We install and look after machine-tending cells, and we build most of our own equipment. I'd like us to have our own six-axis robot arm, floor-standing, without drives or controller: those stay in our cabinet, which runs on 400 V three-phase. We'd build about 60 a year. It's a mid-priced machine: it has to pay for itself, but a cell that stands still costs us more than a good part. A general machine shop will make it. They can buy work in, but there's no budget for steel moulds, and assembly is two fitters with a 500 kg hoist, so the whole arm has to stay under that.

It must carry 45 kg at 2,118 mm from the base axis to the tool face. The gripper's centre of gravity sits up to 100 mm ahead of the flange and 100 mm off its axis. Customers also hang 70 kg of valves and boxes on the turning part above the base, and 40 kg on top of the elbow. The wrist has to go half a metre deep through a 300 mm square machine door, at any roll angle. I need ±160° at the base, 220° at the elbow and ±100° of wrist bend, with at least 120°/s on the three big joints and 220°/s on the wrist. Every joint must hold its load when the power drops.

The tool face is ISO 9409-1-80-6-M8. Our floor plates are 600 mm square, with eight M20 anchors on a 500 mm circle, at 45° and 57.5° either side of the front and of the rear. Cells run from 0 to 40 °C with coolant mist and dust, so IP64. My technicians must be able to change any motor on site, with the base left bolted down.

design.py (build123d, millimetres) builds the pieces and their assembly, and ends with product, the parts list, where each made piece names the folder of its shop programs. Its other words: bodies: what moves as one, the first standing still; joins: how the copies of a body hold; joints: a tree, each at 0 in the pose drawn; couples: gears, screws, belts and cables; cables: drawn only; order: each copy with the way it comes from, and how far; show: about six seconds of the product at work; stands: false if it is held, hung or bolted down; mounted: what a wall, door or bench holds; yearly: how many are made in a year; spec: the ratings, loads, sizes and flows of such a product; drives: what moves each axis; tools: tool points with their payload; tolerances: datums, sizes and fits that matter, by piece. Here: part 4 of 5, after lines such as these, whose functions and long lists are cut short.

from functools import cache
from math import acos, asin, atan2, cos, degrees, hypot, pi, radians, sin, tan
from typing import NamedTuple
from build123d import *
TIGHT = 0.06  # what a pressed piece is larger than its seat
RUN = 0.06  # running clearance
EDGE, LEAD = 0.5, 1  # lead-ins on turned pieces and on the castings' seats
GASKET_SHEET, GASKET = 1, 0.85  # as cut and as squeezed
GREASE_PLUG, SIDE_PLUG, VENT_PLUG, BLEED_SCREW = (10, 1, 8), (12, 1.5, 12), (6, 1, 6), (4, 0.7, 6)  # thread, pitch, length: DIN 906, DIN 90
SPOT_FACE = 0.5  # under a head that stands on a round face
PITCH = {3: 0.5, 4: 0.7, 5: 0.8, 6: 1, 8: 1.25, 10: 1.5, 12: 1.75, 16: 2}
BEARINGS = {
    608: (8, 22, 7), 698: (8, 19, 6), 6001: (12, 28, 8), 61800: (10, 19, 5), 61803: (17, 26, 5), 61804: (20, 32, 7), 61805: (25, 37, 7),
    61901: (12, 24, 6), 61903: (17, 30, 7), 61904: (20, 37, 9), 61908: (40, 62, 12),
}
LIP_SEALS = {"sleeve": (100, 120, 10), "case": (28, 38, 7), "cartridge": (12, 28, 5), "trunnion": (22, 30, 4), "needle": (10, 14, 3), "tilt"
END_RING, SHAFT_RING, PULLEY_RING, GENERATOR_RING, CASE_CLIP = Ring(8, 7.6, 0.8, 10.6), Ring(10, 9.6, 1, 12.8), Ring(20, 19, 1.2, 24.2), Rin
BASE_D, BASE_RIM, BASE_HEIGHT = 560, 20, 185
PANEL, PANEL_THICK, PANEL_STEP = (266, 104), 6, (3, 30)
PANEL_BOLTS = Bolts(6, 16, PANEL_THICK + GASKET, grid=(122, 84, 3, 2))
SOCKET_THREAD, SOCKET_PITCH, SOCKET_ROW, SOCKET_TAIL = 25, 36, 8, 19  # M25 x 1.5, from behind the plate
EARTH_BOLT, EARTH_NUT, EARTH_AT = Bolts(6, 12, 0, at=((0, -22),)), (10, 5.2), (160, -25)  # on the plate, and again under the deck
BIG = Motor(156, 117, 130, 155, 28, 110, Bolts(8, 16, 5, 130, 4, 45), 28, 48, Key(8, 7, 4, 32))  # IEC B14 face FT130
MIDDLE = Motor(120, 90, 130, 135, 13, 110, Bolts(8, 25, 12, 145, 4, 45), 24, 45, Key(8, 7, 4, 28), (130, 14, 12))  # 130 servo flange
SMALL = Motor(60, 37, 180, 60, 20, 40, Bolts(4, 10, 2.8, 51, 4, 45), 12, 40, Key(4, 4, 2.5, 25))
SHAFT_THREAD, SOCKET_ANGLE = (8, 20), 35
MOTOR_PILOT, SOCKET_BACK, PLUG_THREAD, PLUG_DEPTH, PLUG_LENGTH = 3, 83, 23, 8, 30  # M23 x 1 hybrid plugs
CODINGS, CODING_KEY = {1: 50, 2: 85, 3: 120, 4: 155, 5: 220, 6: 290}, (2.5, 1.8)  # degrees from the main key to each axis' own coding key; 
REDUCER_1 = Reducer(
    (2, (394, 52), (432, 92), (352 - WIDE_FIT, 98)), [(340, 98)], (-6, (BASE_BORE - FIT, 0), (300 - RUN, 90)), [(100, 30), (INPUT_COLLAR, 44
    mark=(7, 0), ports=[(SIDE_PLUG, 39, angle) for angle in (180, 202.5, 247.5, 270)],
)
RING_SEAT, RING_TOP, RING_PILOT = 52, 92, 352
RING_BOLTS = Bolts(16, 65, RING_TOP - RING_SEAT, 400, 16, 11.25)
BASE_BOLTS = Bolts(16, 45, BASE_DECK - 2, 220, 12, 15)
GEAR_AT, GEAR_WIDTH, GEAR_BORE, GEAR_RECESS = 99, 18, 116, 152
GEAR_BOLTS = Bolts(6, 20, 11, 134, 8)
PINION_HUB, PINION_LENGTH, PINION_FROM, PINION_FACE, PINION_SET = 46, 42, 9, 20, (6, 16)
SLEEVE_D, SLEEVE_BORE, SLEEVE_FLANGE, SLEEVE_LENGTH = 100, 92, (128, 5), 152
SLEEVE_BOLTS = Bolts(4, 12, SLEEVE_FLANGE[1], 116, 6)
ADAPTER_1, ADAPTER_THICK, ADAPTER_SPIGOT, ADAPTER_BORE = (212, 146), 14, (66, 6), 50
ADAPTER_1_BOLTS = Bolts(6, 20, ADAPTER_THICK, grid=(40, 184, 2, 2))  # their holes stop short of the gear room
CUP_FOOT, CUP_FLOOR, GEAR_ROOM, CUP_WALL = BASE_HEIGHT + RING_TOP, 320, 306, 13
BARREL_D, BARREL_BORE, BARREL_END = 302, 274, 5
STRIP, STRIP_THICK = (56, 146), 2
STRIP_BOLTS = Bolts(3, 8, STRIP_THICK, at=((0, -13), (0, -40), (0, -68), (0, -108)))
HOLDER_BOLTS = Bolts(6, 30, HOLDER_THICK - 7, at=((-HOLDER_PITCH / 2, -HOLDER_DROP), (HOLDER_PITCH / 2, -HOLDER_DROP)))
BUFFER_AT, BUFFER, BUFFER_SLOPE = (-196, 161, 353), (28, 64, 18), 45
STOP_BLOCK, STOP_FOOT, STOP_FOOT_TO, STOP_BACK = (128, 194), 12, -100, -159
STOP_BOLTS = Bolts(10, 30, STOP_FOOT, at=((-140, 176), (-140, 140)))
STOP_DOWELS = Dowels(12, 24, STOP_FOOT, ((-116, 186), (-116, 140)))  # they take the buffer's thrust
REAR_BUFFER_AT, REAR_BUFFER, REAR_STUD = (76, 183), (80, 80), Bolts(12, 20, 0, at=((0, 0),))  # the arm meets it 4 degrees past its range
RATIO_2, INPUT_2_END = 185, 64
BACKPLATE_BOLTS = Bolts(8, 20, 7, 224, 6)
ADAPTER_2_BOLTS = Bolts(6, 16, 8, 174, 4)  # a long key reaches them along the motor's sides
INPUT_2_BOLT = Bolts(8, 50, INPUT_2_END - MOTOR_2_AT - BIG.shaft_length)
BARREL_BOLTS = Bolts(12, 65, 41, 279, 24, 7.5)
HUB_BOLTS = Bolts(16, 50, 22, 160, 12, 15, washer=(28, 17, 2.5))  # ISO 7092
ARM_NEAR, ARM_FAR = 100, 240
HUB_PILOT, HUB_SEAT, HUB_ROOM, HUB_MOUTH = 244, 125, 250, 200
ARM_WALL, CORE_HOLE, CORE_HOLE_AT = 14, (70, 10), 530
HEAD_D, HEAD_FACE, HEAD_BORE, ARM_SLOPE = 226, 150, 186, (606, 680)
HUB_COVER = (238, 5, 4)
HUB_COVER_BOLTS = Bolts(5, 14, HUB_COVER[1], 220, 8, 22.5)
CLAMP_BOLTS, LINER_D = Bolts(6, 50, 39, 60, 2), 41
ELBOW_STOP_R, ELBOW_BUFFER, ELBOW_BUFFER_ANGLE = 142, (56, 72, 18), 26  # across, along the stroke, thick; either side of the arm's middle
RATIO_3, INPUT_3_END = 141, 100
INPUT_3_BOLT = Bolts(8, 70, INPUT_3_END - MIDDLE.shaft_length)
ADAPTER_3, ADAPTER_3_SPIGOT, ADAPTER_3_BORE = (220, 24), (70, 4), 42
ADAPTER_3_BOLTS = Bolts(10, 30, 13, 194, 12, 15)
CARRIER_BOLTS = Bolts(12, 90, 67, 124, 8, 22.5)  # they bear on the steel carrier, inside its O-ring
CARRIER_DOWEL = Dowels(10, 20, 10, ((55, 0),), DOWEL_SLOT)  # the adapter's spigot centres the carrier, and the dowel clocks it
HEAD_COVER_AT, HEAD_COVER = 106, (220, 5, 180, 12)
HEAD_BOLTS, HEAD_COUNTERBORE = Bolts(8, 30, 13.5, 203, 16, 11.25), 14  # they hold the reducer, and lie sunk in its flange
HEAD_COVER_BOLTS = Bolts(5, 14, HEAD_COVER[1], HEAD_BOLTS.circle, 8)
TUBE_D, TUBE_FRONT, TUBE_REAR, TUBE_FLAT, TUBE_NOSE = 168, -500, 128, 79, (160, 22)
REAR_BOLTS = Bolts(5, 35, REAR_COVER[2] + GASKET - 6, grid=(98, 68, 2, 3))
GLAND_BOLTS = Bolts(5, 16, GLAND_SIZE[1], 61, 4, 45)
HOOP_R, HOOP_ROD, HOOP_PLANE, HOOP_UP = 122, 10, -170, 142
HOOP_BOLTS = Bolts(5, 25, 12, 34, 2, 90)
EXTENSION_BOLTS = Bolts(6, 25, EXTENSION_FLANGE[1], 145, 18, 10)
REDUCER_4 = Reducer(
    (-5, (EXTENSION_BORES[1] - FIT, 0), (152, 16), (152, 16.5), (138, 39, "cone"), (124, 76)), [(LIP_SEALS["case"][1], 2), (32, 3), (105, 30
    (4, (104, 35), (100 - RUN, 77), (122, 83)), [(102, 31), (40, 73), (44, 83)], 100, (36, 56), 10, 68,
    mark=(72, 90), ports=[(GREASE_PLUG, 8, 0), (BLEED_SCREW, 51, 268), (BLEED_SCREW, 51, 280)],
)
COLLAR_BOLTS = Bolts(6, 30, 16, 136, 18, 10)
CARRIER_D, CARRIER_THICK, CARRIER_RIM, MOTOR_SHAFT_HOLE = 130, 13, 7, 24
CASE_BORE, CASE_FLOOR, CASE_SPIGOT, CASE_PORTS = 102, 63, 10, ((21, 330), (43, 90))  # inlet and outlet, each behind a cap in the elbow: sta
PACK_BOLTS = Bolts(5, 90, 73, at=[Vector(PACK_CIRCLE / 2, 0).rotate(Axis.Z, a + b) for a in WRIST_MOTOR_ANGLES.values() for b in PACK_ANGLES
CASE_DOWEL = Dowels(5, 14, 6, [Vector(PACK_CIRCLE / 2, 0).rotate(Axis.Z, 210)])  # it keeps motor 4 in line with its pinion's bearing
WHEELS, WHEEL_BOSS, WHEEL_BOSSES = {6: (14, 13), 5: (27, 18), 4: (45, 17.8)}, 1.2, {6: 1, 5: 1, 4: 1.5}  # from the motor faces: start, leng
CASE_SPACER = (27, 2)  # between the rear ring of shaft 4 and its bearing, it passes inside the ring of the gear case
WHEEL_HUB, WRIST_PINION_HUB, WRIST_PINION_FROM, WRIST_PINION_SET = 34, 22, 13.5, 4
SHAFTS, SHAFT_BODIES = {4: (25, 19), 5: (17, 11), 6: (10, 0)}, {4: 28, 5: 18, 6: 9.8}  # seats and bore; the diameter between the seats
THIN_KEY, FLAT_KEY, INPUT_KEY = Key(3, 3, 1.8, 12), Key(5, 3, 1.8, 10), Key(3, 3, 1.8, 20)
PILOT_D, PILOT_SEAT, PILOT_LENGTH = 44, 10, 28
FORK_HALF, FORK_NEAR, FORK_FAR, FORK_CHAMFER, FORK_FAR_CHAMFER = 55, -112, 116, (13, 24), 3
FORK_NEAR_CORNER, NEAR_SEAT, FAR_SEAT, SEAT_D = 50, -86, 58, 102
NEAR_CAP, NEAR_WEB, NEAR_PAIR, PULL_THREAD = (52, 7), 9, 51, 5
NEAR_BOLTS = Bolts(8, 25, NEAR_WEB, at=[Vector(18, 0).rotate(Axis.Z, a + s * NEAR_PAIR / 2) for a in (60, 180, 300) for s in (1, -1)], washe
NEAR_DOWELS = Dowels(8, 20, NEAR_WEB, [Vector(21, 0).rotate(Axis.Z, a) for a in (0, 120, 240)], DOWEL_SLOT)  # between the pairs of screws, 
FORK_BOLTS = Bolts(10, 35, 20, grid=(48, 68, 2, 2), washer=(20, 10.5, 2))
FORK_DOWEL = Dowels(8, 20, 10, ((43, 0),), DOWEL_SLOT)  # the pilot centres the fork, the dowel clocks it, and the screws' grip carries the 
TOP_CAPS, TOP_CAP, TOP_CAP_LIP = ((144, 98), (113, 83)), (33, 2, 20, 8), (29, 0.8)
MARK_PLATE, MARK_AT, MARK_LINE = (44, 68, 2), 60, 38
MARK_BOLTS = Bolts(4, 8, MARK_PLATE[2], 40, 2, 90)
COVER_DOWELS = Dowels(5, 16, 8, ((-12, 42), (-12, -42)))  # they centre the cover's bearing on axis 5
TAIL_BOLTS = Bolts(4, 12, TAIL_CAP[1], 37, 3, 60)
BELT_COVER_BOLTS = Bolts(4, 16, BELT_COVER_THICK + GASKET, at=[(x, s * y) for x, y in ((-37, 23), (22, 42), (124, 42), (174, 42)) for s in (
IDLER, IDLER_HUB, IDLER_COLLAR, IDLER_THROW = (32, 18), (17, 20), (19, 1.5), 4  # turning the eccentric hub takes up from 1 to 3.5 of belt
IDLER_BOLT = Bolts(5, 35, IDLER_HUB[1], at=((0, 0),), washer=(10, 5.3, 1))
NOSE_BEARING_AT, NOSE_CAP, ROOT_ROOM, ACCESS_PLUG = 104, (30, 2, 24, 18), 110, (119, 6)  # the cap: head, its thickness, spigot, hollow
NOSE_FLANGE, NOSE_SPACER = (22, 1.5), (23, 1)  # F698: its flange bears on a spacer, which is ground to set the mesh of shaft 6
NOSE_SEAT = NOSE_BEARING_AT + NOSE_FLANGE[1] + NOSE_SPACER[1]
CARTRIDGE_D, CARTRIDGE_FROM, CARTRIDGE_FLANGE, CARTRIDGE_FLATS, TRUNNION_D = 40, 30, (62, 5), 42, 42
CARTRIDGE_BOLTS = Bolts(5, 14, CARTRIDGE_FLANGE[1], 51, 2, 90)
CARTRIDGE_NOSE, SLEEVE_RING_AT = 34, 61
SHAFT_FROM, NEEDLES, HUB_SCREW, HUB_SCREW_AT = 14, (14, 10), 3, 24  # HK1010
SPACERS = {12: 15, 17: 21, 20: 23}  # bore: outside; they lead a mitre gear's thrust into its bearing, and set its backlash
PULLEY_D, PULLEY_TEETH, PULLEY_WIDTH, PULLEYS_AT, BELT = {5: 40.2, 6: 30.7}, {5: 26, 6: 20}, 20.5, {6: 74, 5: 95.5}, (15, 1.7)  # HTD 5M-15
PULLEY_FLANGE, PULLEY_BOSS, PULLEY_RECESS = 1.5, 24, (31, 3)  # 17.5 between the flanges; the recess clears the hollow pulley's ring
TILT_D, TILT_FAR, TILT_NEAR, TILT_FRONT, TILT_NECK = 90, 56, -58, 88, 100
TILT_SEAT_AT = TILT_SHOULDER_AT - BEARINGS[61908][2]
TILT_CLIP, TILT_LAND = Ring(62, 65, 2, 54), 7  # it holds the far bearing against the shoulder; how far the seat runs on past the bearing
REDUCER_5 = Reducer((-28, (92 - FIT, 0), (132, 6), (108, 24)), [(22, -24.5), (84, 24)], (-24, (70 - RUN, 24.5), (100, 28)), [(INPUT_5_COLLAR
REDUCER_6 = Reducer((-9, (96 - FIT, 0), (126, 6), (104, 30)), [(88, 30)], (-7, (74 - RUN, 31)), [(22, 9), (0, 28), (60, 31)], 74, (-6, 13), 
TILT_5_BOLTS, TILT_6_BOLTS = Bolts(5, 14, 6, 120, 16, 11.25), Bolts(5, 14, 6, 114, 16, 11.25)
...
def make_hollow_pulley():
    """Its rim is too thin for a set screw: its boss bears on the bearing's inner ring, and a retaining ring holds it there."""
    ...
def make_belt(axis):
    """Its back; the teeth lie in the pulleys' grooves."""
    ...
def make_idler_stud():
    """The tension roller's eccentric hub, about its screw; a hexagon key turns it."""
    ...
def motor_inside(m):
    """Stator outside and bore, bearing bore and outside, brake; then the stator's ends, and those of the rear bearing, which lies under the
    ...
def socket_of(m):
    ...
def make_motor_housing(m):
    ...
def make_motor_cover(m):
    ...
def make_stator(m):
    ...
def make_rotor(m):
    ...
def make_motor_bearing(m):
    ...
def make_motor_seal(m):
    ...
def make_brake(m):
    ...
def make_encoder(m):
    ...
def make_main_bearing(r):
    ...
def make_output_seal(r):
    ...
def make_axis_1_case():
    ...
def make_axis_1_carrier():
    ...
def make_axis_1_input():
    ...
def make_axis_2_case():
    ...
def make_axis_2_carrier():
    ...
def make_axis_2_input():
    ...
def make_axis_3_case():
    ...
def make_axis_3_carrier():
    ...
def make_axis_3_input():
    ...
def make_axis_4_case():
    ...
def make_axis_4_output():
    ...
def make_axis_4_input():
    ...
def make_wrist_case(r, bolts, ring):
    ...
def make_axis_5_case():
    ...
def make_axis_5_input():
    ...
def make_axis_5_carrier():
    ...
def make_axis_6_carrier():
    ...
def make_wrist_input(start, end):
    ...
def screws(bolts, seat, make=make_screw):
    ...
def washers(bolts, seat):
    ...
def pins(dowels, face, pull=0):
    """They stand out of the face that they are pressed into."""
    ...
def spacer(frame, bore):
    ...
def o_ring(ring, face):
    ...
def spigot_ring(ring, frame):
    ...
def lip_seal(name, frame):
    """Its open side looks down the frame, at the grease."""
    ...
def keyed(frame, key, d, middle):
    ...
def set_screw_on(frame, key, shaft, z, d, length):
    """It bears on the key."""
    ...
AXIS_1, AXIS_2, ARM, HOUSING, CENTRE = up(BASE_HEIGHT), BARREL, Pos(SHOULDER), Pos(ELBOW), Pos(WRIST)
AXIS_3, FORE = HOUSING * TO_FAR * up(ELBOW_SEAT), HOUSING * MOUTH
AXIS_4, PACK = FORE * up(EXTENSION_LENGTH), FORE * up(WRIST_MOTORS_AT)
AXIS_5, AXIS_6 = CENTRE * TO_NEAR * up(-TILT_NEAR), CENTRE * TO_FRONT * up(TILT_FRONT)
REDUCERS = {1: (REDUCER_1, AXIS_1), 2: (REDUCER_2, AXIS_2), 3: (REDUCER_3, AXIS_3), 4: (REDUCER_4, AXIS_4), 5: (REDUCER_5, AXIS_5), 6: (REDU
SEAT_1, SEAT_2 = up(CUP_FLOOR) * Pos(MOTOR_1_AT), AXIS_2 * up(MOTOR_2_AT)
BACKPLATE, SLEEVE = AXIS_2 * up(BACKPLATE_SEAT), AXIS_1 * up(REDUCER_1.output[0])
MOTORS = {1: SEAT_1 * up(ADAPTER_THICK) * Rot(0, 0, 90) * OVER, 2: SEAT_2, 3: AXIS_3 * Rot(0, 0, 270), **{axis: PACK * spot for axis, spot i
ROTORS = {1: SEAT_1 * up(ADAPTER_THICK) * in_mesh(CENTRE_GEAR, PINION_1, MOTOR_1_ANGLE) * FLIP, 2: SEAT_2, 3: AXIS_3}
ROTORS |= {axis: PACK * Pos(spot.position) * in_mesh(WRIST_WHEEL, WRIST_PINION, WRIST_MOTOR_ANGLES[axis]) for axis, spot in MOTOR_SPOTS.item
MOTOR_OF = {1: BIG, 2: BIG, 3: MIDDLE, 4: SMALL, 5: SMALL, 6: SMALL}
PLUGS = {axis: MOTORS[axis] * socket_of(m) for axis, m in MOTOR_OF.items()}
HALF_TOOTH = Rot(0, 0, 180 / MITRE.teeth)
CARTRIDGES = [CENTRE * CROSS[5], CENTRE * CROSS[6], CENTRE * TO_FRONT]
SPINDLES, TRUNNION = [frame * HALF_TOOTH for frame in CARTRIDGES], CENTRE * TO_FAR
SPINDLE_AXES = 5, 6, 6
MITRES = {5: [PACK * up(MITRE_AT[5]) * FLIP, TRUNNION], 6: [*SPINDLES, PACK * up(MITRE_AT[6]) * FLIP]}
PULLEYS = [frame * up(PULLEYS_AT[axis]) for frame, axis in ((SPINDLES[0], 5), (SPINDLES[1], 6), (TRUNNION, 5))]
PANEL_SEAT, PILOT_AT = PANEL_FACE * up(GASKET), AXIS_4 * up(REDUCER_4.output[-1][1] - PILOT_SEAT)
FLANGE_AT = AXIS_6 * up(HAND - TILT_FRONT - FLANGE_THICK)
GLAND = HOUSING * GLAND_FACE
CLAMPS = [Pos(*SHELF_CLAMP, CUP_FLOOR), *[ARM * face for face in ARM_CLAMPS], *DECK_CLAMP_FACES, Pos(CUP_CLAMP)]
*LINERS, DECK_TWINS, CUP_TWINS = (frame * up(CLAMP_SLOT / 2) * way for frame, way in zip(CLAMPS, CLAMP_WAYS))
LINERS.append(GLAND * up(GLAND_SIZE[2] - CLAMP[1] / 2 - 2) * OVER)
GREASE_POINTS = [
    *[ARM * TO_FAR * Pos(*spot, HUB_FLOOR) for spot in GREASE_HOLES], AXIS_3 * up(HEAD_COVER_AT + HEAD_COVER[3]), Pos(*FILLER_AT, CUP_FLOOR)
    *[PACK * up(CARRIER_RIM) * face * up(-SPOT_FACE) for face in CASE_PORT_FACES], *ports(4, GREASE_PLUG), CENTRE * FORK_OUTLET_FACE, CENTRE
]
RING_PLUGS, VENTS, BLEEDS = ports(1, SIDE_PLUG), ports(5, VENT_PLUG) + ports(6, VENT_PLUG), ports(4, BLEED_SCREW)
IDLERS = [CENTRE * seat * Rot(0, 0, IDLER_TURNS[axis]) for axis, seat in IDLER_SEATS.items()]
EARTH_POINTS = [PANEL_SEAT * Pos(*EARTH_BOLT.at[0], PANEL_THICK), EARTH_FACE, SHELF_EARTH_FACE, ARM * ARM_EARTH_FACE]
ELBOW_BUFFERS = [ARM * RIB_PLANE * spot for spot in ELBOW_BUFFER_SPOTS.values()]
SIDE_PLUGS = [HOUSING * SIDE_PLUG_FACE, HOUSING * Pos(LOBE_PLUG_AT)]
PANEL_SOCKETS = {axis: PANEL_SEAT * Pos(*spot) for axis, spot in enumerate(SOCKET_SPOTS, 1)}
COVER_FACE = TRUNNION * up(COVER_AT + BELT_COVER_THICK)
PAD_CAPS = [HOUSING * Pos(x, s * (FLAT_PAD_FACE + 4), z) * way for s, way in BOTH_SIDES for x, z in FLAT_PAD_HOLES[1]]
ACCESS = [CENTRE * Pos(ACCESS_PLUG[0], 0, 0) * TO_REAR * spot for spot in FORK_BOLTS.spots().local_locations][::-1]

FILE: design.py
HATCHES = [HOUSING * face * up(-ACCESS_PLUG[1] - 1) for face in CASE_HATCHES]
CARTRIDGE_BEARINGS = [frame * up(CARTRIDGE_FROM) for frame in CARTRIDGES]
PULLEY_BEARINGS = [frame * up(PULLEY_BEARINGS_AT[axis]) for frame, axis in zip(CARTRIDGES, SPINDLE_AXES)]
TILT_BEARING, FLANGE_CAP_AT = TRUNNION * up(TILT_SEAT_AT), FLANGE_AT * up(FLANGE_THICK - FLANGE_PILOT[1] - FLANGE_CAP)


def motor_bearings(axes):
    return [MOTORS[a] * up(z) * make_motor_bearing(MOTOR_OF[a]) for a in axes for z in (-17, motor_inside(MOTOR_OF[a])[1][3])]


def motor_seals(axes):
    """Their open sides look out of the motors' noses, at the grease."""
    return [MOTORS[a] * up(MOTOR_PILOT) * FLIP * make_motor_seal(MOTOR_OF[a]) for a in axes]


def main_bearings(axis):
    reducer, frame = REDUCERS[axis]
    return [frame * up(z) * make_main_bearing(reducer) for z in reducer.bearings_at]


def output_seal(axis):
    """Its open side looks at the main bearings and their grease."""
    reducer, frame = REDUCERS[axis]
    turned = up(reducer.seal_width) * FLIP if reducer.seal_at < reducer.bearings_at[0] else Location()
    return frame * up(reducer.seal_at) * turned * make_output_seal(reducer)


if __name__ == "__main__":
    clamp, top_cap, side_plug = make_hose_clamp(), make_top_cap(), make_screw_plug()
    short_cartridge, short_shaft, liner, twin_liner, idler_stud = make_cartridge(), make_short_cross_shaft(), make_liner(BUNDLE), make_liner(TWINS), make_idler_stud()
    grease_plug, access_plug, shaft_ring = make_set_screw(GREASE_PLUG[0], GREASE_PLUG[2]), make_ring(FORK_BOLTS.counterbore, 0, ACCESS_PLUG[1]), make_retaining_ring(SHAFT_RING)
    assembly = Compound(children=[
        Location() * make_base(),  # Base-1
        PANEL_FACE * up(GASKET / 2 - GASKET_SHEET / 2) * make_connector_gasket(),  # Connector gasket-1
        PANEL_SEAT * make_connector_plate(),  # Connector plate-1
        *screws(PANEL_BOLTS, PANEL_SEAT * up(PANEL_THICK)),  # Panel screw
        PANEL_SOCKETS[1] * make_panel_socket(1),  # Panel socket A1-1
        PANEL_SOCKETS[2] * make_panel_socket(2),  # Panel socket A2-1
        PANEL_SOCKETS[3] * make_panel_socket(3),  # Panel socket A3-1
        PANEL_SOCKETS[4] * make_panel_socket(4),  # Panel socket A4-1
        PANEL_SOCKETS[5] * make_panel_socket(5),  # Panel socket A5-1
        PANEL_SOCKETS[6] * make_panel_socket(6),  # Panel socket A6-1
        *[frame * make_screw(EARTH_BOLT.d, EARTH_BOLT.length) for frame in EARTH_POINTS],  # Earth screw
        EARTH_POINTS[0] * up(-PANEL_THICK) * FLIP * make_earth_nut(),  # Earth nut-1
        *screws(BASE_BOLTS, up(BASE_HEIGHT - BASE_BOLTS.grip) * FLIP),  # Base screw
        AXIS_1 * make_axis_1_case(),  # Axis 1 case-1
        AXIS_1 * make_axis_1_carrier(),  # Axis 1 carrier-1
        AXIS_1 * make_axis_1_input(),  # Axis 1 input-1
        *main_bearings(1),  # Axis 1 main bearing
        output_seal(1),  # Axis 1 seal-1
        *[frame * side_plug for frame in RING_PLUGS],  # Ring plug
        o_ring("sleeve", SLEEVE * FLIP),  # Sleeve O-ring-1
        SLEEVE * up(-SLEEVE_FLANGE[1]) * make_cable_sleeve(),  # Cable sleeve-1
        *screws(SLEEVE_BOLTS, SLEEVE * up(-SLEEVE_FLANGE[1]) * FLIP),  # Sleeve screw
        AXIS_1 * up(GEAR_AT) * make_centre_gear(),  # Centre gear-1
        *screws(GEAR_BOLTS, AXIS_1 * up(GEAR_AT + GEAR_BOLTS.grip)),  # Gear screw
        o_ring("ring", AXIS_1 * up(RING_TOP)),  # Ring O-ring-1
        *screws(RING_BOLTS, AXIS_1 * up(RING_SEAT) * FLIP),  # Ring screw
        Location() * make_carousel(),  # Carousel-1
        lip_seal("sleeve", up(GEAR_ROOM)),  # Sleeve seal-1
        SLEEVE * up(SLEEVE_LENGTH - SLEEVE_FLANGE[1]) * make_sleeve_hood(),  # Sleeve hood-1
        SEAT_1 * make_axis_1_adapter(),  # Axis 1 adapter-1
        *[o_ring("adapter", face * FLIP) for face in (SEAT_1, MOTORS[1] * up(MOTOR_PILOT), AXIS_3 * up(MOTOR_PILOT))],  # Adapter O-ring
        *screws(ADAPTER_1_BOLTS, SEAT_1 * up(ADAPTER_THICK)),  # Axis 1 adapter screw
        ROTORS[1] * up(PINION_FROM) * make_axis_1_pinion(),  # Axis 1 pinion-1
        set_screw_on(ROTORS[1], BIG.key, BIG.shaft, PINION_FROM + PINION_SET[1], PINION_SET[0], 6),  # Pinion screw-1
        *[MOTORS[a] * make_motor_housing(BIG) for a in (1, 2)],  # Main motor housing
        *[MOTORS[a] * make_motor_cover(BIG) for a in (1, 2)],  # Main motor cover
        *[MOTORS[a] * make_stator(BIG) for a in (1, 2)],  # Main motor stator
        *[ROTORS[a] * make_rotor(BIG) for a in (1, 2)],  # Main motor rotor
        *[MOTORS[a] * make_brake(BIG) for a in (1, 2)],  # Main motor brake
        *[MOTORS[a] * make_encoder(BIG) for a in (1, 2)],  # Main motor encoder
        *motor_bearings((1, 2)),  # Main motor bearing
        *motor_seals((1, 2)),  # Main motor seal
        *[s for a in (1, 2) for s in screws(BIG.bolts, MOTORS[a] * up(BIG.bolts.grip))],  # Main motor screw
        PLUGS[1] * make_plug(1),  # Motor plug A1-1
        PLUGS[2] * make_plug(2),  # Motor plug A2-1
        PLUGS[3] * make_plug(3),  # Motor plug A3-1
        PLUGS[4] * make_plug(4),  # Motor plug A4-1
        PLUGS[5] * make_plug(5),  # Motor plug A5-1
        PLUGS[6] * make_plug(6),  # Motor plug A6-1
        STRIP_FACE * make_barrel_strip(),  # Barrel strip-1
        *screws(STRIP_BOLTS, STRIP_FACE * up(STRIP_THICK), make_button_screw),  # Strip screw
        HOLDER_FACE * make_hose_holder(),  # Hose holder-1
        *screws(HOLDER_BOLTS, HOLDER_FACE * up(HOLDER_BOLTS.grip)),  # Holder screw
        STOP_PLACE * make_stop_block(),  # Stop block-1
        BUFFER_FACE * make_buffer(BUFFER),  # Buffer-1
        *screws(STOP_BOLTS, up(CUP_FLOOR + STOP_FOOT)),  # Stop screw
        *pins(STOP_DOWELS, up(CUP_FLOOR)),  # Stop dowel
        REAR_BUFFER_FACE * make_rear_buffer(),  # Rear buffer-1
        *[frame * clamp for frame in CLAMPS],  # Hose clamp
        *[s for frame in CLAMPS for s in screws(CLAMP_BOLTS, frame * up(CLAMP_BOLTS.grip))],  # Clamp screw
        *[frame * liner for frame in LINERS],  # Clamp liner
        *[frame * twin_liner for frame in (DECK_TWINS, CUP_TWINS)],  # Twin liner
        BACKPLATE * make_backplate(),  # Backplate-1
        o_ring("backplate", BACKPLATE * FLIP),  # Backplate O-ring-1
        o_ring("spigot", BACKPLATE * FLIP),  # Spigot O-ring-1
        *screws(BACKPLATE_BOLTS, BACKPLATE * up(BACKPLATE_BOLTS.grip)),  # Backplate screw
        SEAT_2 * make_axis_2_adapter(),  # Axis 2 adapter-1
        o_ring("motor", SEAT_2 * FLIP),  # Motor O-ring-1
        *screws(ADAPTER_2_BOLTS, SEAT_2 * FLIP),  # Axis 2 adapter screw
        AXIS_2 * make_axis_2_case(),  # Axis 2 case-1
        AXIS_2 * make_axis_2_carrier(),  # Axis 2 carrier-1
        AXIS_2 * make_axis_2_input(),  # Axis 2 input-1
        *screws(INPUT_2_BOLT, AXIS_2 * up(INPUT_2_END)),  # Axis 2 input screw
        *main_bearings(2),  # Axis 2 main bearing
        output_seal(2),  # Axis 2 seal-1
        o_ring("barrel", AXIS_2 * FLIP),  # Barrel O-ring-1
        *screws(BARREL_BOLTS, AXIS_2 * up(BARREL_BOLTS.grip)),  # Barrel screw
        ARM * make_upper_arm(),  # Upper arm-1
        o_ring("hub", ARM * TO_FAR * up(HUB_SEAT)),  # Hub O-ring-1
        *screws(HUB_BOLTS, ARM * TO_FAR * up(HUB_SEAT + HUB_BOLTS.grip)),  # Hub screw
        *washers(HUB_BOLTS, ARM * TO_FAR * up(HUB_SEAT + HUB_BOLTS.grip)),  # Hub washer
        *[frame * grease_plug for frame in GREASE_POINTS],  # Grease plug
        ARM * TO_FAR * up(ARM_FAR) * make_hub_cover(),  # Hub cover-1
        *screws(HUB_COVER_BOLTS, ARM * TO_FAR * up(ARM_FAR + HUB_COVER[1]), make_button_screw),  # Hub cover screw
        ARM * up(CORE_HOLE_AT) * TO_FAR * up(ARM_FAR - CORE_HOLE[1]) * make_ring(CORE_HOLE[0], 0, CORE_HOLE[1], LEAD),  # Core plug-1
        *[frame * make_buffer(ELBOW_BUFFER) for frame in ELBOW_BUFFERS],  # Elbow buffer
        AXIS_3 * make_axis_3_case(),  # Axis 3 case-1
        AXIS_3 * make_axis_3_carrier(),  # Axis 3 carrier-1
        AXIS_3 * make_axis_3_input(),  # Axis 3 input-1
        *screws(INPUT_3_BOLT, AXIS_3 * up(INPUT_3_END)),  # Axis 3 input screw
        *main_bearings(3),  # Axis 3 main bearing
        output_seal(3),  # Axis 3 seal-1
        o_ring("head", AXIS_3 * up(HEAD_COVER_AT)),  # Head O-ring-1
        AXIS_3 * up(HEAD_COVER_AT) * make_head_cover(),  # Head cover-1
        *screws(HEAD_COVER_BOLTS, AXIS_3 * up(HEAD_COVER_AT + HEAD_COVER[1])),  # Head cover screw

        *screws(HEAD_BOLTS, ARM * HEAD_AXIS * up(HEAD_FACE + HEAD_BOLTS.grip)),  # Head screw
        o_ring("carrier", AXIS_3 * up(ADAPTER_3[1]) * FLIP),  # Carrier O-ring-1
        *screws(CARRIER_BOLTS, AXIS_3 * up(ADAPTER_3[1] + CARRIER_BOLTS.grip)),  # Carrier screw
        *pins(CARRIER_DOWEL, AXIS_3 * up(ADAPTER_3[1]) * FLIP),  # Carrier dowel
        HOUSING * make_elbow_housing(),  # Elbow housing-1
        AXIS_3 * make_axis_3_adapter(),  # Axis 3 adapter-1
        *screws(ADAPTER_3_BOLTS, AXIS_3 * up(ADAPTER_3_BOLTS.grip)),  # Axis 3 adapter screw
        MOTORS[3] * make_motor_housing(MIDDLE),  # Elbow motor housing-1
        MOTORS[3] * make_motor_cover(MIDDLE),  # Elbow motor cover-1
        MOTORS[3] * make_stator(MIDDLE),  # Elbow motor stator-1
        ROTORS[3] * make_rotor(MIDDLE),  # Elbow motor rotor-1
        MOTORS[3] * make_brake(MIDDLE),  # Elbow motor brake-1
        MOTORS[3] * make_encoder(MIDDLE),  # Elbow motor encoder-1
        *motor_bearings((3,)),  # Elbow motor bearing
        *motor_seals((3,)),  # Elbow motor seal
        *screws(MIDDLE.bolts, MOTORS[3] * up(-MIDDLE.bolts.grip) * FLIP),  # Elbow motor screw
        GLAND * make_gland(),  # Gland-1
        *screws(GLAND_BOLTS, GLAND * up(GLAND_BOLTS.grip)),  # Gland screw
        *[frame * side_plug for frame in SIDE_PLUGS],  # Side plug
        *[frame * make_set_screw(VENT_PLUG[0], VENT_PLUG[2]) for frame in PAD_CAPS + VENTS],  # Thread cap
        HOUSING * REAR_FACE * up(GASKET / 2 - GASKET_SHEET / 2) * make_rear_gasket(),  # Rear gasket-1
        HOUSING * REAR_FACE * up(GASKET) * make_rear_cover(),  # Rear cover-1
        *screws(REAR_BOLTS, HOUSING * REAR_FACE * up(REAR_BOLTS.grip)),  # Rear screw
        HOUSING * Pos(TUBE_REAR + HOOP_ROD / 2 - HOOP_LEG_AT.X, HOOP_PLANE, HOOP_UP) * TO_NEAR * make_hoop(),  # Hoop-1
        HOUSING * HOOP_FACE * up(0.5) * make_hoop_clamp(),  # Hoop clamp-1
        *screws(HOOP_BOLTS, HOUSING * HOOP_FACE * up(HOOP_BOLTS.grip)),  # Hoop screw
        PACK * make_motor_carrier(),  # Motor carrier-1
        spigot_ring("case", PACK * up(CASE_RING_AT)),  # Case O-ring-1
        *[o_ring("wrist motor", MOTORS[a] * up(MOTOR_PILOT) * FLIP) for a in SHAFTS],  # Wrist motor O-ring
        *[MOTORS[a] * make_motor_housing(SMALL) for a in SHAFTS],  # Wrist motor housing
        *[MOTORS[a] * make_motor_cover(SMALL) for a in SHAFTS],  # Wrist motor cover
        *[MOTORS[a] * make_stator(SMALL) for a in SHAFTS],  # Wrist motor stator
        *[ROTORS[a] * make_rotor(SMALL) for a in SHAFTS],  # Wrist motor rotor
        *[MOTORS[a] * make_brake(SMALL) for a in SHAFTS],  # Wrist motor brake
        *[MOTORS[a] * make_encoder(SMALL) for a in SHAFTS],  # Wrist motor encoder
        *motor_bearings(SHAFTS),  # Wrist motor bearing
        *motor_seals(SHAFTS),  # Wrist motor seal
        *[s for a in SHAFTS for s in screws(SMALL.bolts, MOTORS[a] * up(SMALL.bolts.grip))],  # Wrist motor screw
        ROTORS[4] * up(WRIST_PINION_FROM) * make_axis_4_pinion(),  # Axis 4 pinion-1
        ROTORS[5] * up(WRIST_PINION_FROM) * make_axis_5_pinion(),  # Axis 5 pinion-1
        ROTORS[6] * up(WRIST_PINION_FROM) * make_axis_6_pinion(),  # Axis 6 pinion-1
        *[set_screw_on(ROTORS[a], SMALL.key, SMALL.shaft, WRIST_PINION_FROM + pinion_stations(a)[2], WRIST_PINION_SET, 4) for a in SHAFTS],  # Wrist pinion screw
        ROTORS[4] * make_pinion_stub(),  # Pinion stub-1
        ROTORS[4] * up(CASE_FLOOR) * make_bearing_ring(61901, True),  # Stub bearing inner-1
        ROTORS[4] * up(CASE_FLOOR) * make_bearing_ring(61901, False),  # Stub bearing outer-1
        PACK * up(WHEELS[4][0]) * make_axis_4_wheel(),  # Axis 4 wheel-1
        PACK * up(WHEELS[5][0]) * make_axis_5_wheel(),  # Axis 5 wheel-1
        PACK * up(WHEELS[6][0]) * make_axis_6_wheel(),  # Axis 6 wheel-1
        PACK * make_axis_4_shaft(),  # Axis 4 shaft-1
        PACK * make_axis_5_shaft(),  # Axis 5 shaft-1
        PACK * make_axis_6_shaft(),  # Axis 6 shaft-1
        *[keyed(PACK, FLAT_KEY, SHAFTS[a][0], z) for a in (4, 5) for z in KEYS_AT[a]],  # Tube key
        *[keyed(PACK, THIN_KEY, SHAFTS[6][0], z) for z in KEYS_AT[6]],  # Shaft key
        *[PACK * up(z) * shaft_ring for z in RINGS_AT],  # Shaft ring
        *[PACK * up(z) * make_retaining_ring(GENERATOR_RING) for z in (GENERATOR_RING_AT, CASE_SPACER_AT - GENERATOR_RING.thick)],  # Generator ring
        PACK * up(CASE_SPACER_AT) * make_ring(CASE_SPACER[0], SHAFTS[4][0] + 0.1, CASE_SPACER[1], 0),  # Case spacer-1
        *[frame * make_retaining_ring(END_RING) for frame in (PACK * up(NOSE_RING_AT), TRUNNION * up(TAIL_RING_AT))],  # End ring
        PACK * up(SHAFT_STEPS[6][0]) * make_bearing_ring(608, True),  # Carrier bearing inner-1
        PACK * up(SHAFT_STEPS[6][0]) * make_bearing_ring(608, False),  # Carrier bearing outer-1
        PACK * up(WHEELS[5][0]) * make_bearing_ring(61800, True),  # Thin bearing inner-1
        PACK * up(WHEELS[5][0]) * make_bearing_ring(61800, False),  # Thin bearing outer-1
        PACK * up(NOSE_BEARING) * make_bearing_ring(698, True),  # Nose bearing inner-1
        PACK * up(NOSE_BEARING) * make_bearing_ring(698, False, NOSE_FLANGE),  # Nose bearing outer-1
        PACK * up(CENTRE_AT - NOSE_SEAT) * make_ring(NOSE_SPACER[0], BEARINGS[698][1] + 0.1, NOSE_SPACER[1], 0),  # Nose spacer-1
        PACK * up(WHEELS[4][0]) * make_bearing_ring(61803, True),  # Wheel bearing inner-1
        PACK * up(WHEELS[4][0]) * make_bearing_ring(61803, False),  # Wheel bearing outer-1
        PACK * up(CARRIER_RIM) * make_gear_case(),  # Gear case-1
        PACK * up(CASE_BEARING_AT) * make_bearing_ring(61805, True),  # Case bearing inner-1
        PACK * up(CASE_BEARING_AT) * make_bearing_ring(61805, False),  # Case bearing outer-1
        PACK * up(CASE_BEARING_AT - CASE_CLIP.thick) * make_retaining_ring(CASE_CLIP),  # Case ring-1
        *[PACK * up(CARRIER_RIM - CASE_DOWEL.proud) * spot * make_dowel(CASE_DOWEL.d, CASE_DOWEL.length) for spot in CASE_DOWEL.spots().local_locations],  # Case dowel
        lip_seal("case", PACK * up(CARRIER_RIM + CASE_LENGTH + CASE_SPIGOT - LIP_SEALS["case"][2] - 1)),  # Case seal-1
        *screws(PACK_BOLTS, PACK * OVER),  # Pack screw
        FORE * make_extension_tube(),  # Extension tube-1
        *screws(EXTENSION_BOLTS, FORE * up(EXTENSION_BOLTS.grip)),  # Extension screw
        AXIS_4 * make_axis_4_case(),  # Axis 4 case-1
        AXIS_4 * make_axis_4_output(),  # Axis 4 output-1
        AXIS_4 * make_axis_4_input(),  # Axis 4 wave generator-1
        *main_bearings(4),  # Axis 4 main bearing
        output_seal(4),  # Axis 4 seal-1
        lip_seal("case", AXIS_4 * up(REDUCER_4.case_bore[0][1]) * FLIP),  # Axis 4 input seal-1
        *[frame * make_button_screw(BLEED_SCREW[0], BLEED_SCREW[2]) for frame in BLEEDS],  # Bleed screw
        o_ring("collar", AXIS_4 * FLIP),  # Collar O-ring-1
        *screws(COLLAR_BOLTS, AXIS_4 * up(COLLAR_BOLTS.grip)),  # Collar screw
        PILOT_AT * make_wrist_pilot(),  # Wrist pilot-1
        PACK * up(PILOT_BEARING_AT) * make_bearing_ring(61903, True),  # Pilot bearing inner-1
        PACK * up(PILOT_BEARING_AT) * make_bearing_ring(61903, False),  # Pilot bearing outer-1
        o_ring("fork", PILOT_AT * up(PILOT_SEAT)),  # Fork O-ring-1
        CENTRE * make_fork(),  # Fork-1
        *screws(FORK_BOLTS, PILOT_AT * up(PILOT_SEAT + FORK_BOLTS.grip)),  # Fork screw
        *washers(FORK_BOLTS, PILOT_AT * up(PILOT_SEAT + FORK_BOLTS.grip)),  # Fork washer
        *pins(FORK_DOWEL, PILOT_AT * up(PILOT_SEAT)),  # Fork dowel
        ACCESS[0] * access_plug,  # Dark access plug-1
        *[frame * access_plug for frame in ACCESS[1:] + HATCHES],  # Access plug
        PACK * up(NOSE_RING_AT + NOSE_CAP_DEPTH) * make_nose_cap(),  # Nose cap-1
        *[frame * make_mitre_gear(5) for frame in MITRES[5]],  # Hollow mitre gear
        *[frame * make_mitre_gear(6) for frame in MITRES[6]],  # Mitre gear
        *[set_screw_on(frame, SHAFT_KEYS[a], SHAFTS[a][0], HUB_SCREW_AT, HUB_SCREW, HUB_SCREW) for a in (6, 5) for frame in MITRES[a]],  # Mitre screw
        *[spacer(frame, BEARINGS[61901][0]) for frame in CARTRIDGES],  # Cross spacer
        spacer(MITRES[5][0], SHAFTS[5][0]),  # Tube spacer-1
        spacer(TRUNNION, BEARINGS[61804][0]),  # Hollow spacer-1
        CARTRIDGES[0] * make_long_cartridge(),  # Long cartridge-1
        *[frame * short_cartridge for frame in CARTRIDGES[1:]],  # Cartridge
        *[s for frame in (*CARTRIDGES, TRUNNION) for s in screws(CARTRIDGE_BOLTS, frame * up(SLEEVE_END))],  # Cartridge screw
        *[frame * make_bearing_ring(61901, True) for frame in CARTRIDGE_BEARINGS],  # Cartridge bearing inner
        *[frame * make_bearing_ring(61901, False) for frame in CARTRIDGE_BEARINGS],  # Cartridge bearing outer
        *[frame * make_bearing_ring(6001, True) for frame in PULLEY_BEARINGS],  # Pulley bearing inner
        *[frame * make_bearing_ring(6001, False) for frame in PULLEY_BEARINGS],  # Pulley bearing outer
        *[lip_seal("cartridge", frame * up(CARTRIDGE_SEALS_AT[axis])) for frame, axis in zip(CARTRIDGES, CROSS)],  # Cartridge seal
        *[spigot_ring("cartridge", frame * up(SLEEVE_RING_AT)) for frame in CARTRIDGES[:2]],  # Cartridge O-ring
        SPINDLES[0] * make_long_cross_shaft(),  # Long cross shaft-1
        *[frame * short_shaft for frame in SPINDLES[1:]],  # Short cross shaft
        *[keyed(frame, THIN_KEY, SHAFTS[6][0], z) for frame, axis in zip(SPINDLES, SPINDLE_AXES) for z in (GEAR_KEY_AT, PULLEYS_AT[axis] + PULLEY_WIDTH / 2)],  # Cross key
        TRUNNION * make_trunnion(),  # Trunnion-1
        spigot_ring("trunnion", TRUNNION * up(SLEEVE_RING_AT)),  # Trunnion O-ring-1
        TRUNNION * up(CARTRIDGE_FROM) * make_bearing_ring(61804, True),  # Trunnion bearing inner-1
        TRUNNION * up(CARTRIDGE_FROM) * make_bearing_ring(61804, False),  # Trunnion bearing outer-1
        lip_seal("trunnion", TRUNNION * up(TRUNNION_SEAL_AT)),  # Trunnion seal-1
        TRUNNION * up(HOLLOW_BEARING_AT) * make_bearing_ring(61904, True),  # Hollow bearing inner-1
        TRUNNION * up(HOLLOW_BEARING_AT) * make_bearing_ring(61904, False),  # Hollow bearing outer-1
        TRUNNION * make_hollow_shaft(),  # Hollow shaft-1
        *[keyed(TRUNNION, FLAT_KEY, d, z) for d, z in ((SHAFTS[5][0], GEAR_KEY_AT), (BEARINGS[61904][0], HOLLOW_KEY_AT))],  # Hollow key
        *[frame * make_ring(NEEDLES[0] + TIGHT / 2, SHAFTS[6][0] + RUN, NEEDLES[1]) for frame in (TRUNNION * up(NEEDLES_AT), PACK * up(NOSE_END - NEEDLES[1]))],  # Needle bearing
        lip_seal("needle", TRUNNION * up(NEEDLE_SEAL_AT)),  # Needle seal-1
        TRUNNION * make_tilt_shaft(),  # Tilt shaft-1
        keyed(TRUNNION, INPUT_KEY, SHAFTS[6][0], TILT_KEYS[0][1]),  # Input key-1
        keyed(TRUNNION, THIN_KEY, SHAFTS[6][0], TILT_KEYS[1][1]),  # Tilt key-1
        PULLEYS[0] * make_pulley(5),  # Large pulley-1
        PULLEYS[1] * make_pulley(6),  # Pulley-1
        PULLEYS[2] * make_pulley(5, PULLEY_FLANGE),  # Flanged pulley-1
        *[set_screw_on(frame, THIN_KEY, SHAFTS[6][0], PULLEY_WIDTH / 2, HUB_SCREW, HUB_SCREW) for frame in PULLEYS],  # Pulley screw
        TRUNNION * up(PULLEYS_AT[6]) * make_hollow_pulley(),  # Hollow pulley-1
        TRUNNION * up(PULLEY_RING_AT) * make_retaining_ring(PULLEY_RING),  # Pulley ring-1
        TRUNNION * up(PULLEYS_AT[5] + PULLEY_WIDTH / 2) * make_belt(5),  # Axis 5 belt-1
        TRUNNION * up(PULLEYS_AT[6] + PULLEY_WIDTH / 2) * make_belt(6),  # Axis 6 belt-1
        *[frame * idler_stud for frame in IDLERS],  # Idler stud
        *[frame * Pos(IDLER_THROW, 0, IDLER_COLLAR[1] + RUN) * make_ring(IDLER[0], IDLER_HUB[0] + RUN, IDLER[1]) for frame in IDLERS],  # Idler roller
        *[s for frame in IDLERS for s in screws(IDLER_BOLT, frame * up(IDLER_BOLT.grip))],  # Idler screw
        *[w for frame in IDLERS for w in washers(IDLER_BOLT, frame * up(IDLER_BOLT.grip))],  # Idler washer
        TRUNNION * up(FORK_FAR + GASKET / 2 - GASKET_SHEET / 2) * make_belt_gasket(),  # Belt gasket-1
        TRUNNION * up(COVER_AT) * make_belt_cover(),  # Belt cover-1
        *screws(BELT_COVER_BOLTS, TRUNNION * up(FORK_FAR + BELT_COVER_BOLTS.grip), make_button_screw),  # Belt cover screw
        *pins(COVER_DOWELS, TRUNNION * up(FORK_FAR)),  # Cover dowel
        TRUNNION * up(TAIL_BEARING_AT) * make_bearing_ring(608, True),  # Tail bearing inner-1
        TRUNNION * up(TAIL_BEARING_AT) * make_bearing_ring(608, False),  # Tail bearing outer-1
        COVER_FACE * make_tail_cap(),  # Tail cap-1
        o_ring("tail", COVER_FACE * FLIP),  # Tail O-ring-1
        *screws(TAIL_BOLTS, COVER_FACE * up(TAIL_BOLTS.grip), make_button_screw),  # Tail screw
        *[CENTRE * Pos(*spot, FORK_HALF) * top_cap for spot in TOP_CAPS],  # Top cap
        *[spigot_ring("cap", CENTRE * Pos(*spot, FORK_HALF - TOP_CAP[3] / 2)) for spot in TOP_CAPS],  # Cap O-ring
        CENTRE * TO_NEAR * up(-FORK_NEAR - NEAR_CAP[1]) * make_ring(NEAR_CAP[0], 0, NEAR_CAP[1], EDGE),  # Near cap-1
        *washers(NEAR_BOLTS, CENTRE * TO_NEAR * up(NEAR_WEB - NEAR_SEAT)),  # Near washer
        *screws(NEAR_BOLTS, CENTRE * TO_NEAR * up(NEAR_WEB - NEAR_SEAT)),  # Near screw
        *pins(NEAR_DOWELS, CENTRE * TO_NEAR * up(-NEAR_SEAT), PULL_THREAD),  # Pull dowel
        CENTRE * MARK_FACE * make_mark_plate(),  # Mark plate-1
        *screws(MARK_BOLTS, CENTRE * MARK_FACE * up(MARK_PLATE[2]), make_button_screw),  # Mark screw
        CENTRE * make_tilt_body(),  # Tilt body-1
        TILT_BEARING * make_bearing_ring(61908, True),  # Tilt bearing inner-1
        TILT_BEARING * make_bearing_ring(61908, False),  # Tilt bearing outer-1
        TILT_BEARING * up(-TILT_CLIP.thick) * make_retaining_ring(TILT_CLIP),  # Tilt ring-1
        lip_seal("tilt", TRUNNION * up(TILT_FAR - LIP_SEALS["tilt"][2])),  # Tilt seal-1
        AXIS_5 * make_axis_5_case(),  # Axis 5 case-1
        AXIS_5 * make_axis_5_carrier(),  # Axis 5 carrier-1
        AXIS_5 * make_axis_5_input(),  # Axis 5 input-1
        *main_bearings(5),  # Axis 5 main bearing
        output_seal(5),  # Axis 5 seal-1
        o_ring("tilt 5", AXIS_5 * FLIP),  # Side O-ring-1
        *screws(TILT_5_BOLTS, AXIS_5 * up(TILT_5_BOLTS.grip)),  # Side screw
        AXIS_6 * make_wrist_case(REDUCER_6, TILT_6_BOLTS, "tilt 6"),  # Axis 6 case-1
        AXIS_6 * make_axis_6_carrier(),  # Axis 6 carrier-1
        AXIS_6 * HALF_TOOTH * make_wrist_input(PULLEYS_AT[6] - TILT_FRONT, 8),  # Axis 6 input-1
        *main_bearings(6),  # Axis 6 main bearing
        output_seal(6),  # Axis 6 seal-1
        o_ring("tilt 6", AXIS_6 * FLIP),  # Front O-ring-1
        *screws(TILT_6_BOLTS, AXIS_6 * up(TILT_6_BOLTS.grip)),  # Front screw
        FLANGE_AT * make_tool_flange(),  # Tool flange-1
        *screws(FLANGE_BOLTS, FLANGE_AT * up(FLANGE_BOLTS.grip)),  # Flange screw
        *pins(FLANGE_DOWEL, FLANGE_AT * up(-FLANGE_SPIGOT[1])),  # Flange dowel
        FLANGE_CAP_AT * make_flange_cap(),  # Flange cap-1
        spigot_ring("flange", FLANGE_CAP_AT * up(FLANGE_CAP / 2)),  # Flange O-ring-1
    ])

# ---------------------------------------------------------------- The product
GREY, BLACK, DARK, PALE, LIGHT = "#b4b9c3 paint", "#333338 paint", "#4a4a4a paint", "#dcdad4 paint", "#c8cacd paint"
IRON, CAST_ALLOY, ALLOY, STEEL, RUBBER, ACETAL = "ductile iron", "aluminium A356", "aluminium 6061-T6", "alloy steel 42CrMo4", "rubber NBR", "acetal (POM)"
ABOVE, BELOW, FAR, NEAR, REAR, FRONT = [0, 0, 1], [0, 0, -1], [0, 1, 0], [0, -1, 0], [1, 0, 0], [-1, 0, 0]


def xyz(vector):
    return [round(c, 3) for c in Vector(vector)]


def along(frame, direction=(0, 0, 1)):
    return xyz((frame * Pos(direction)).position - frame.position)


def copies(name, last, first=1):
    return [f"{name}-{k}" for k in range(first, last + 1)]


def one(*names):
    return [f"{name}-1" for name in names]


def made(material, finish, *names):
    return {name: {"folder": name.lower().replace(" ", "_"), "material": material, "finish": finish} for name in names}


def thread(frame, d, pitch, depth, male=False):
    return {"male": male, "d": d, "pitch": pitch, "from": xyz(frame.position), "to": xyz((frame * up(-depth)).position)}


def threads(bolts, face):
    return [thread(face * spot, bolts.d, PITCH[bolts.d], bolts.depth) for spot in bolts.spots().local_locations]


def set_thread(d, z, key, bore):
    return [thread(on_rim(d, z), HUB_SCREW, PITCH[HUB_SCREW], d / 2 - key.top(bore))]


def bought(name, material, finish, grams=None, tapped=None):
    return {key: value for key, value in dict(bought=name, material=material, finish=finish, grams=grams, threads=tapped).items() if value}


def motor_pieces(kind, m, name, grams):
    socket = [thread(socket_of(m), PLUG_THREAD, 1, PLUG_DEPTH)]
    parts = {
        "housing": (ALLOY, LIGHT, threads(m.bolts, Location()) * (not m.flange) + socket * (m is not SMALL)),
        "cover": (ALLOY, DARK, socket * (m is SMALL)),
        "stator": ("copper", "copper", []),
        "rotor": ("steel C45", "steel", [thread(up(m.shaft_length), SHAFT_THREAD[0], PITCH[SHAFT_THREAD[0]], SHAFT_THREAD[1])] * (m is not SMALL)),
        "brake": ("steel C45", "zinc steel", []),
        "encoder": (ALLOY, LIGHT, []),
        "bearing": ("bearing steel 100Cr6", "steel", []),
        "seal": (RUBBER, "black rubber", []),
    }
    return {f"{kind} motor {part}": bought(name, material, finish, g, tapped) for (part, (material, finish, tapped)), g in zip(parts.items(), grams)}


def coded(name, *axes):
    return [f"{name} A{axis}-1" for axis in axes]


def motor_copies(kind, k):
    """What stands still in the k-th motor of a kind, and its two bearings last."""
    return [f"{kind} motor {part}-{k}" for part in ("housing", "cover", "stator", "brake", "encoder", "seal")] + copies(f"{kind} motor bearing", 2 * k, 2 * k - 1)


def reducer_parts(axis):
    return [f"Axis {axis} {part}" for part in ("case", "output" if axis == 4 else "carrier", "wave generator" if axis == 4 else "input", "main bearing", "seal")]


def reducer_pieces(axis, name, grams, on_output, on_input=None, on_case=()):
    reducer = REDUCERS[axis][0]
    on_case = [*on_case, *[thread(reducer.on_case(z, angle) * up(-SPOT_FACE), *plug) for plug, z, angle in reducer.ports]]
    looks = (STEEL, DARK if axis == 4 else PALE, on_case), (STEEL, PALE, on_output), (STEEL, "steel", on_input), ("bearing steel 100Cr6", "steel", None), (RUBBER, "black rubber", None)
    return {part: bought(name, material, finish, g, tapped) for part, (material, finish, tapped), g in zip(reducer_parts(axis), looks, grams)}


def case_copies(axis):
    return one(f"Axis {axis} case", f"Axis {axis} seal") + copies(f"Axis {axis} main bearing", 2)


def bearing_pieces(name, number, grams, kind=" C3"):
    """C3 leaves them clearance when their rings are pressed."""
    return {f"{name} bearing {ring}": bought(f"deep groove ball bearing {number}{kind}", "bearing steel 100Cr6", "steel", round(share * grams)) for ring, share in (("inner", 0.35), ("outer", 0.65))}


def seal_piece(seal, grams):
    """Those that face the outside have a dust lip (form AS)."""
    return bought("shaft seal DIN 3760{}, {} x {} x {}".format(" AS" * (seal in ("sleeve", "tilt")), *LIP_SEALS[seal]), RUBBER, "black rubber", grams)


def ring_piece(size, grams):
    return bought(f"retaining ring DIN {471 if size.root < size.seat else 472}, {size.seat} x {size.thick}", "spring steel", "blackened steel", grams) | {"flexible": True}


def rings(name, *numbers):
    return [f"{name} bearing {ring}-{k}" for k in numbers for ring in ("inner", "outer")]

SOCKET_SCREWS = {
    "Panel": PANEL_BOLTS, "Earth": EARTH_BOLT, "Base": BASE_BOLTS, "Sleeve": SLEEVE_BOLTS, "Gear": GEAR_BOLTS, "Ring": RING_BOLTS, "Axis 1 adapter": ADAPTER_1_BOLTS,
    "Main motor": BIG.bolts, "Holder": HOLDER_BOLTS, "Stop": STOP_BOLTS, "Clamp": CLAMP_BOLTS, "Backplate": BACKPLATE_BOLTS, "Axis 2 adapter": ADAPTER_2_BOLTS, "Barrel": BARREL_BOLTS, "Hub": HUB_BOLTS,
    "Head": HEAD_BOLTS, "Carrier": CARRIER_BOLTS, "Axis 3 adapter": ADAPTER_3_BOLTS, "Elbow motor": MIDDLE.bolts, "Rear": REAR_BOLTS, "Hoop": HOOP_BOLTS,
    "Wrist motor": SMALL.bolts, "Pack": PACK_BOLTS, "Extension": EXTENSION_BOLTS, "Collar": COLLAR_BOLTS, "Fork": FORK_BOLTS, "Cartridge": CARTRIDGE_BOLTS,
    "Near": NEAR_BOLTS, "Side": TILT_5_BOLTS, "Front": TILT_6_BOLTS, "Flange": FLANGE_BOLTS, "Axis 2 input": INPUT_2_BOLT, "Axis 3 input": INPUT_3_BOLT, "Idler": IDLER_BOLT,
    "Head cover": HEAD_COVER_BOLTS, "Gland": GLAND_BOLTS,
}
BUTTON_SCREWS = {"Strip": STRIP_BOLTS, "Hub cover": HUB_COVER_BOLTS, "Belt cover": BELT_COVER_BOLTS, "Tail": TAIL_BOLTS, "Mark": MARK_BOLTS}
BRIGHT = "Ring", "Barrel", "Extension", "Collar", "Earth"
SEALED = {{"tilt 5": "Side", "tilt 6": "Front"}.get(ring, ring.capitalize()): size for ring, size in (O_RINGS | SPIGOT_RINGS).items()}
DOWELS = {"Stop": STOP_DOWELS, "Carrier": CARRIER_DOWEL, "Fork": FORK_DOWEL, "Flange": FLANGE_DOWEL, "Case": CASE_DOWEL, "Cover": COVER_DOWELS}


def fixing(*names):
    """All screws of these names."""
    return [c for name in names for c in copies(f"{name} screw", len((SOCKET_SCREWS | BUTTON_SCREWS)[name].spots().local_locations))]


PIECES = {
    **made(IRON, BLACK, "Base"),
    **made(IRON, GREY, "Carousel"),
    **made(CAST_ALLOY, GREY, "Upper arm", "Elbow housing", "Fork"),
    **made(CAST_ALLOY, DARK, "Tilt body"),
    **made(ALLOY, BLACK, "Connector plate"),
    **made(ALLOY, DARK, "Hose holder", "Rear cover", "Extension tube", "Hoop clamp", "Hose clamp", "Nose cap"),
    **made(ALLOY, GREY, "Hub cover", "Head cover", "Belt cover", "Stop block"),
    **made(ALLOY, PALE, "Barrel strip", "Flange cap"),
    **made(ALLOY, "aluminium", "Mark plate", "Axis 1 adapter", "Backplate", "Axis 2 adapter", "Axis 3 adapter", "Motor carrier", "Gear case", "Wrist pilot", "Cartridge", "Long cartridge"),
    **made(STEEL, "steel", "Centre gear", "Axis 1 pinion", *[f"Axis {axis} {part}" for axis in SHAFTS for part in ("wheel", "pinion", "shaft")]),
    **made(STEEL, "steel", "Trunnion", "Long cross shaft", "Short cross shaft", "Hollow shaft", "Tilt shaft"),
    **made(STEEL, "nickel", "Tool flange"),
    **made("stainless steel 304", "stainless steel", "Hoop"),
    **made(RUBBER, "black rubber", "Connector gasket", "Rear gasket", "Belt gasket"),
    **made(ACETAL, "#4a4a4a plastic", "Top cap"),
    **made(STEEL, "steel", "Cable sleeve", "Pinion stub"),
    **made(STEEL, "zinc steel", "Sleeve hood"),
    **made(ALLOY, GREY, "Tail cap"),
    **motor_pieces("Main", BIG, "AC servo motor 400 V 4.5 kW 18 Nm 13 A, top speed 4,500 rpm, 35 Nm brake 24 V, absolute encoder, thermal protector, oil seal", (2700, 650, 3000, 4800, 2300, 130, 150, 8)),
    **motor_pieces("Elbow", MIDDLE, "AC servo motor 400 V 2.5 kW 10 Nm 7.5 A, top speed 4,500 rpm, 16 Nm brake 24 V, absolute encoder, thermal protector, oil seal", (1600, 350, 1750, 2950, 1100, 130, 120, 7)),
    **motor_pieces("Wrist", SMALL, "AC servo motor 400 V 600 W 1.9 Nm 2 A, top speed 6,000 rpm, 2 Nm brake 24 V, absolute encoder, thermal protector, oil seal", (370, 70, 1020, 800, 260, 40, 35, 4)),
    **reducer_pieces(1, "hollow cycloidal reducer 35:1, 3,100 Nm", (31000, 31500, 4100, 2700, 190), threads(BASE_BOLTS, FLIP) + threads(SLEEVE_BOLTS, up(REDUCER_1.output[0]) * FLIP), threads(GEAR_BOLTS, up(GEAR_AT))),
    **reducer_pieces(2, "cycloidal reducer 185:1, 3,100 Nm", (10800, 29500, 450, 1500, 130), threads(HUB_BOLTS, up(HUB_SEAT - BARREL_END))),
    **reducer_pieces(3, "cycloidal reducer 141:1, 1,200 Nm", (3700, 9000, 400, 600, 50), None, on_case=threads(HEAD_COVER_BOLTS, up(HEAD_COVER_AT))),
    **reducer_pieces(4, "hollow strain wave reducer, size 40, 80:1, 268 Nm, 675 Nm peak", (2200, 2700, 950, 160, 15), threads(FORK_BOLTS, up(REDUCER_4.output[-1][1]))),
    **reducer_pieces(5, "cycloidal reducer 81:1, 245 Nm, 612 Nm peak", (1100, 1600, 55, 100, 10), threads(NEAR_BOLTS, up(REDUCER_5.output[-1][1]))),
    **reducer_pieces(6, "cycloidal reducer 67:1, 120 Nm", (800, 1200, 45, 95, 10), threads(FLANGE_BOLTS, up(REDUCER_6.output_bore[1][1]))),
    **{f"{name} screw": {"bought": f"ISO4762 M{b.d}x{b.length}", "finish": "zinc steel" if name in BRIGHT else "blackened steel"} for name, b in SOCKET_SCREWS.items()},
    **{f"{name} screw": {"bought": f"ISO7380 M{b.d}x{b.length}", "finish": "zinc steel"} for name, b in BUTTON_SCREWS.items()},
    **{f"{name} O-ring": {"bought": "ORING {}x{}".format(*size)} for name, size in SEALED.items()},
    **{f"{name} dowel": {"bought": f"ISO2338 {pin.d}x{pin.length}"} for name, pin in DOWELS.items()},
    **bearing_pieces("Carrier", 608, 12), **bearing_pieces("Thin", 61800, 6), **bearing_pieces("Nose", "F698", 8, " C3, flanged"), **bearing_pieces("Wheel", 61803, 8), **bearing_pieces("Case", 61805, 22),
    **bearing_pieces("Pilot", 61903, 18), **bearing_pieces("Cartridge", 61901, 11), **bearing_pieces("Pulley", 6001, 22), **bearing_pieces("Trunnion", 61804, 18),
    **bearing_pieces("Hollow", 61904, 37, "-2RS C3, sealed"), **bearing_pieces("Tail", 608, 12, "-2RS C3, sealed"), **bearing_pieces("Tilt", 61908, 115), **bearing_pieces("Stub", 61901, 11),
    **{f"{name.capitalize()} seal": seal_piece(name, grams) for name, grams in zip(LIP_SEALS, (55, 8, 5, 3, 0.5, 22))}, "Axis 4 input seal": seal_piece("case", 8),
    **{
        f"{name} key": bought(f"parallel key DIN 6885 A {key.width} x {key.height} x {key.length}", "steel C45", "steel")
        for name, key in (("Tube", FLAT_KEY), ("Hollow", FLAT_KEY), ("Shaft", THIN_KEY), ("Cross", THIN_KEY), ("Tilt", THIN_KEY), ("Input", INPUT_KEY))
    },
    "Pinion screw": {"bought": "ISO4026 M6x6"},
    "Wrist pinion screw": {"bought": "ISO4026 M4x4"},
    **{f"{name} screw": {"bought": f"ISO4026 M{HUB_SCREW}x{HUB_SCREW}"} for name in ("Mitre", "Pulley")},
    "Thread cap": {"bought": "ISO4026 M6x6", "finish": "blackened steel"},
    "Bleed screw": {"bought": f"ISO7380 M{BLEED_SCREW[0]}x{BLEED_SCREW[2]}", "finish": "zinc steel"},
    "Pull dowel": bought("hardened pull dowel ISO 8735, 8 x 20", "bearing steel 100Cr6", "steel", 7, [thread(up(NEAR_DOWELS.length), PULL_THREAD, PITCH[PULL_THREAD], NEAR_DOWELS.d)]),
    "End ring": ring_piece(END_RING, 0.2), "Shaft ring": ring_piece(SHAFT_RING, 0.4), "Pulley ring": ring_piece(PULLEY_RING, 1.3), "Generator ring": ring_piece(GENERATOR_RING, 1.9), "Case ring": ring_piece(CASE_CLIP, 3.7),
    "Tilt ring": ring_piece(TILT_CLIP, 11),
    "Earth nut": {"bought": f"ISO4032 M{EARTH_BOLT.d}", "finish": "zinc steel"},
    "Idler washer": {"bought": f"ISO7089 M{IDLER_BOLT.d}"},
    "Hub washer": bought("hardened washer ISO 7092, 17 x 28 x 2.5", "steel C45", "blackened steel", 7),
    "Near washer": bought("hardened washer ISO 7092, 8.4 x 15 x 1.6", "steel C45", "blackened steel", 1.5),
    "Fork washer": bought("hardened washer, 10.5 x 20 x 2", "steel C45", "blackened steel", 3.5),
    **{f"{name} spacer": bought(f"ground spacer ring {bore} x {SPACERS[bore]} x 2", "steel C45", "steel") for name, bore in zip(("Cross", "Tube", "Hollow"), SPACERS)},
    "Nose spacer": bought("ground spacer ring 19 x 23 x 1", "steel C45", "steel"),
    "Case spacer": bought("ground spacer ring 25 x 27 x 2", "steel C45", "steel"),
    "Grease plug": bought("taper plug DIN 906 M10 x 1", "steel C45", "blackened steel", 3.5, [thread(Location(), *GREASE_PLUG, True)]),
    **{f"{name} plug": bought("screw plug DIN 908 M12 x 1.5", "steel C45", finish, 13, [thread(Location(), *SIDE_PLUG, True)]) for name, finish in (("Side", "blackened steel"), ("Ring", "zinc steel"))},
    "Clamp liner": bought("slit cable grommet 41 x 20, for one cable of 14 and three of 11", RUBBER, "black rubber", 22),
    "Twin liner": bought("slit cable grommet 41 x 20, for two cables of 16", RUBBER, "black rubber", 23),
    "Near cap": bought("black sealing cap 52 x 7", RUBBER, DARK, 20),
    "Core plug": bought("sealing cap 70 x 10", RUBBER, GREY, 45),
    "Access plug": bought("sealing cap 22 x 6", RUBBER, GREY, 3),
    "Dark access plug": bought("black sealing cap 22 x 6", RUBBER, DARK, 3),
    "Needle bearing": bought("drawn cup needle bearing HK1010", "bearing steel 100Cr6", "steel", 4),
    **{f"Idler {part}": bought("eccentric tension roller 32 x 18 with sealed bearings", "steel C45", "steel", grams) for part, grams in (("stud", 30), ("roller", 70))},
    "Buffer": bought("buffer pad 64 x 28 x 18, polyurethane", "TPU", "#d8382e plastic", 38),
    "Elbow buffer": bought("buffer pad 72 x 56 x 18, polyurethane 95 Shore A", "TPU", "#d8382e plastic", 87),
    "Rear buffer": bought("cellular polyurethane buffer 80 x 80, on an M12 stud", "TPU", "#d8382e plastic", 330, [thread(Location(), REAR_STUD.d, PITCH[REAR_STUD.d], REAR_STUD.length, True)]),
    "Gland": bought("split cable entry flange 72, for a grommet of 41", "PA6", "black plastic", 38),
    **{f"Panel socket A{a}": bought(f"keyed M23 hybrid panel socket 630 V 30 A, coding {a}", "brass C360", "nickel", 70, [thread(FLIP, SOCKET_THREAD, 1.5, PANEL_THICK + 2, True)]) for a in CODINGS},
    **{f"Motor plug A{a}": bought(f"keyed M23 hybrid cable plug and receptacle 630 V 30 A, coding {a}", "brass C360", "nickel", 80, [thread(Location(), PLUG_THREAD, 1, PLUG_DEPTH - 1.5, True)]) for a in CODINGS},
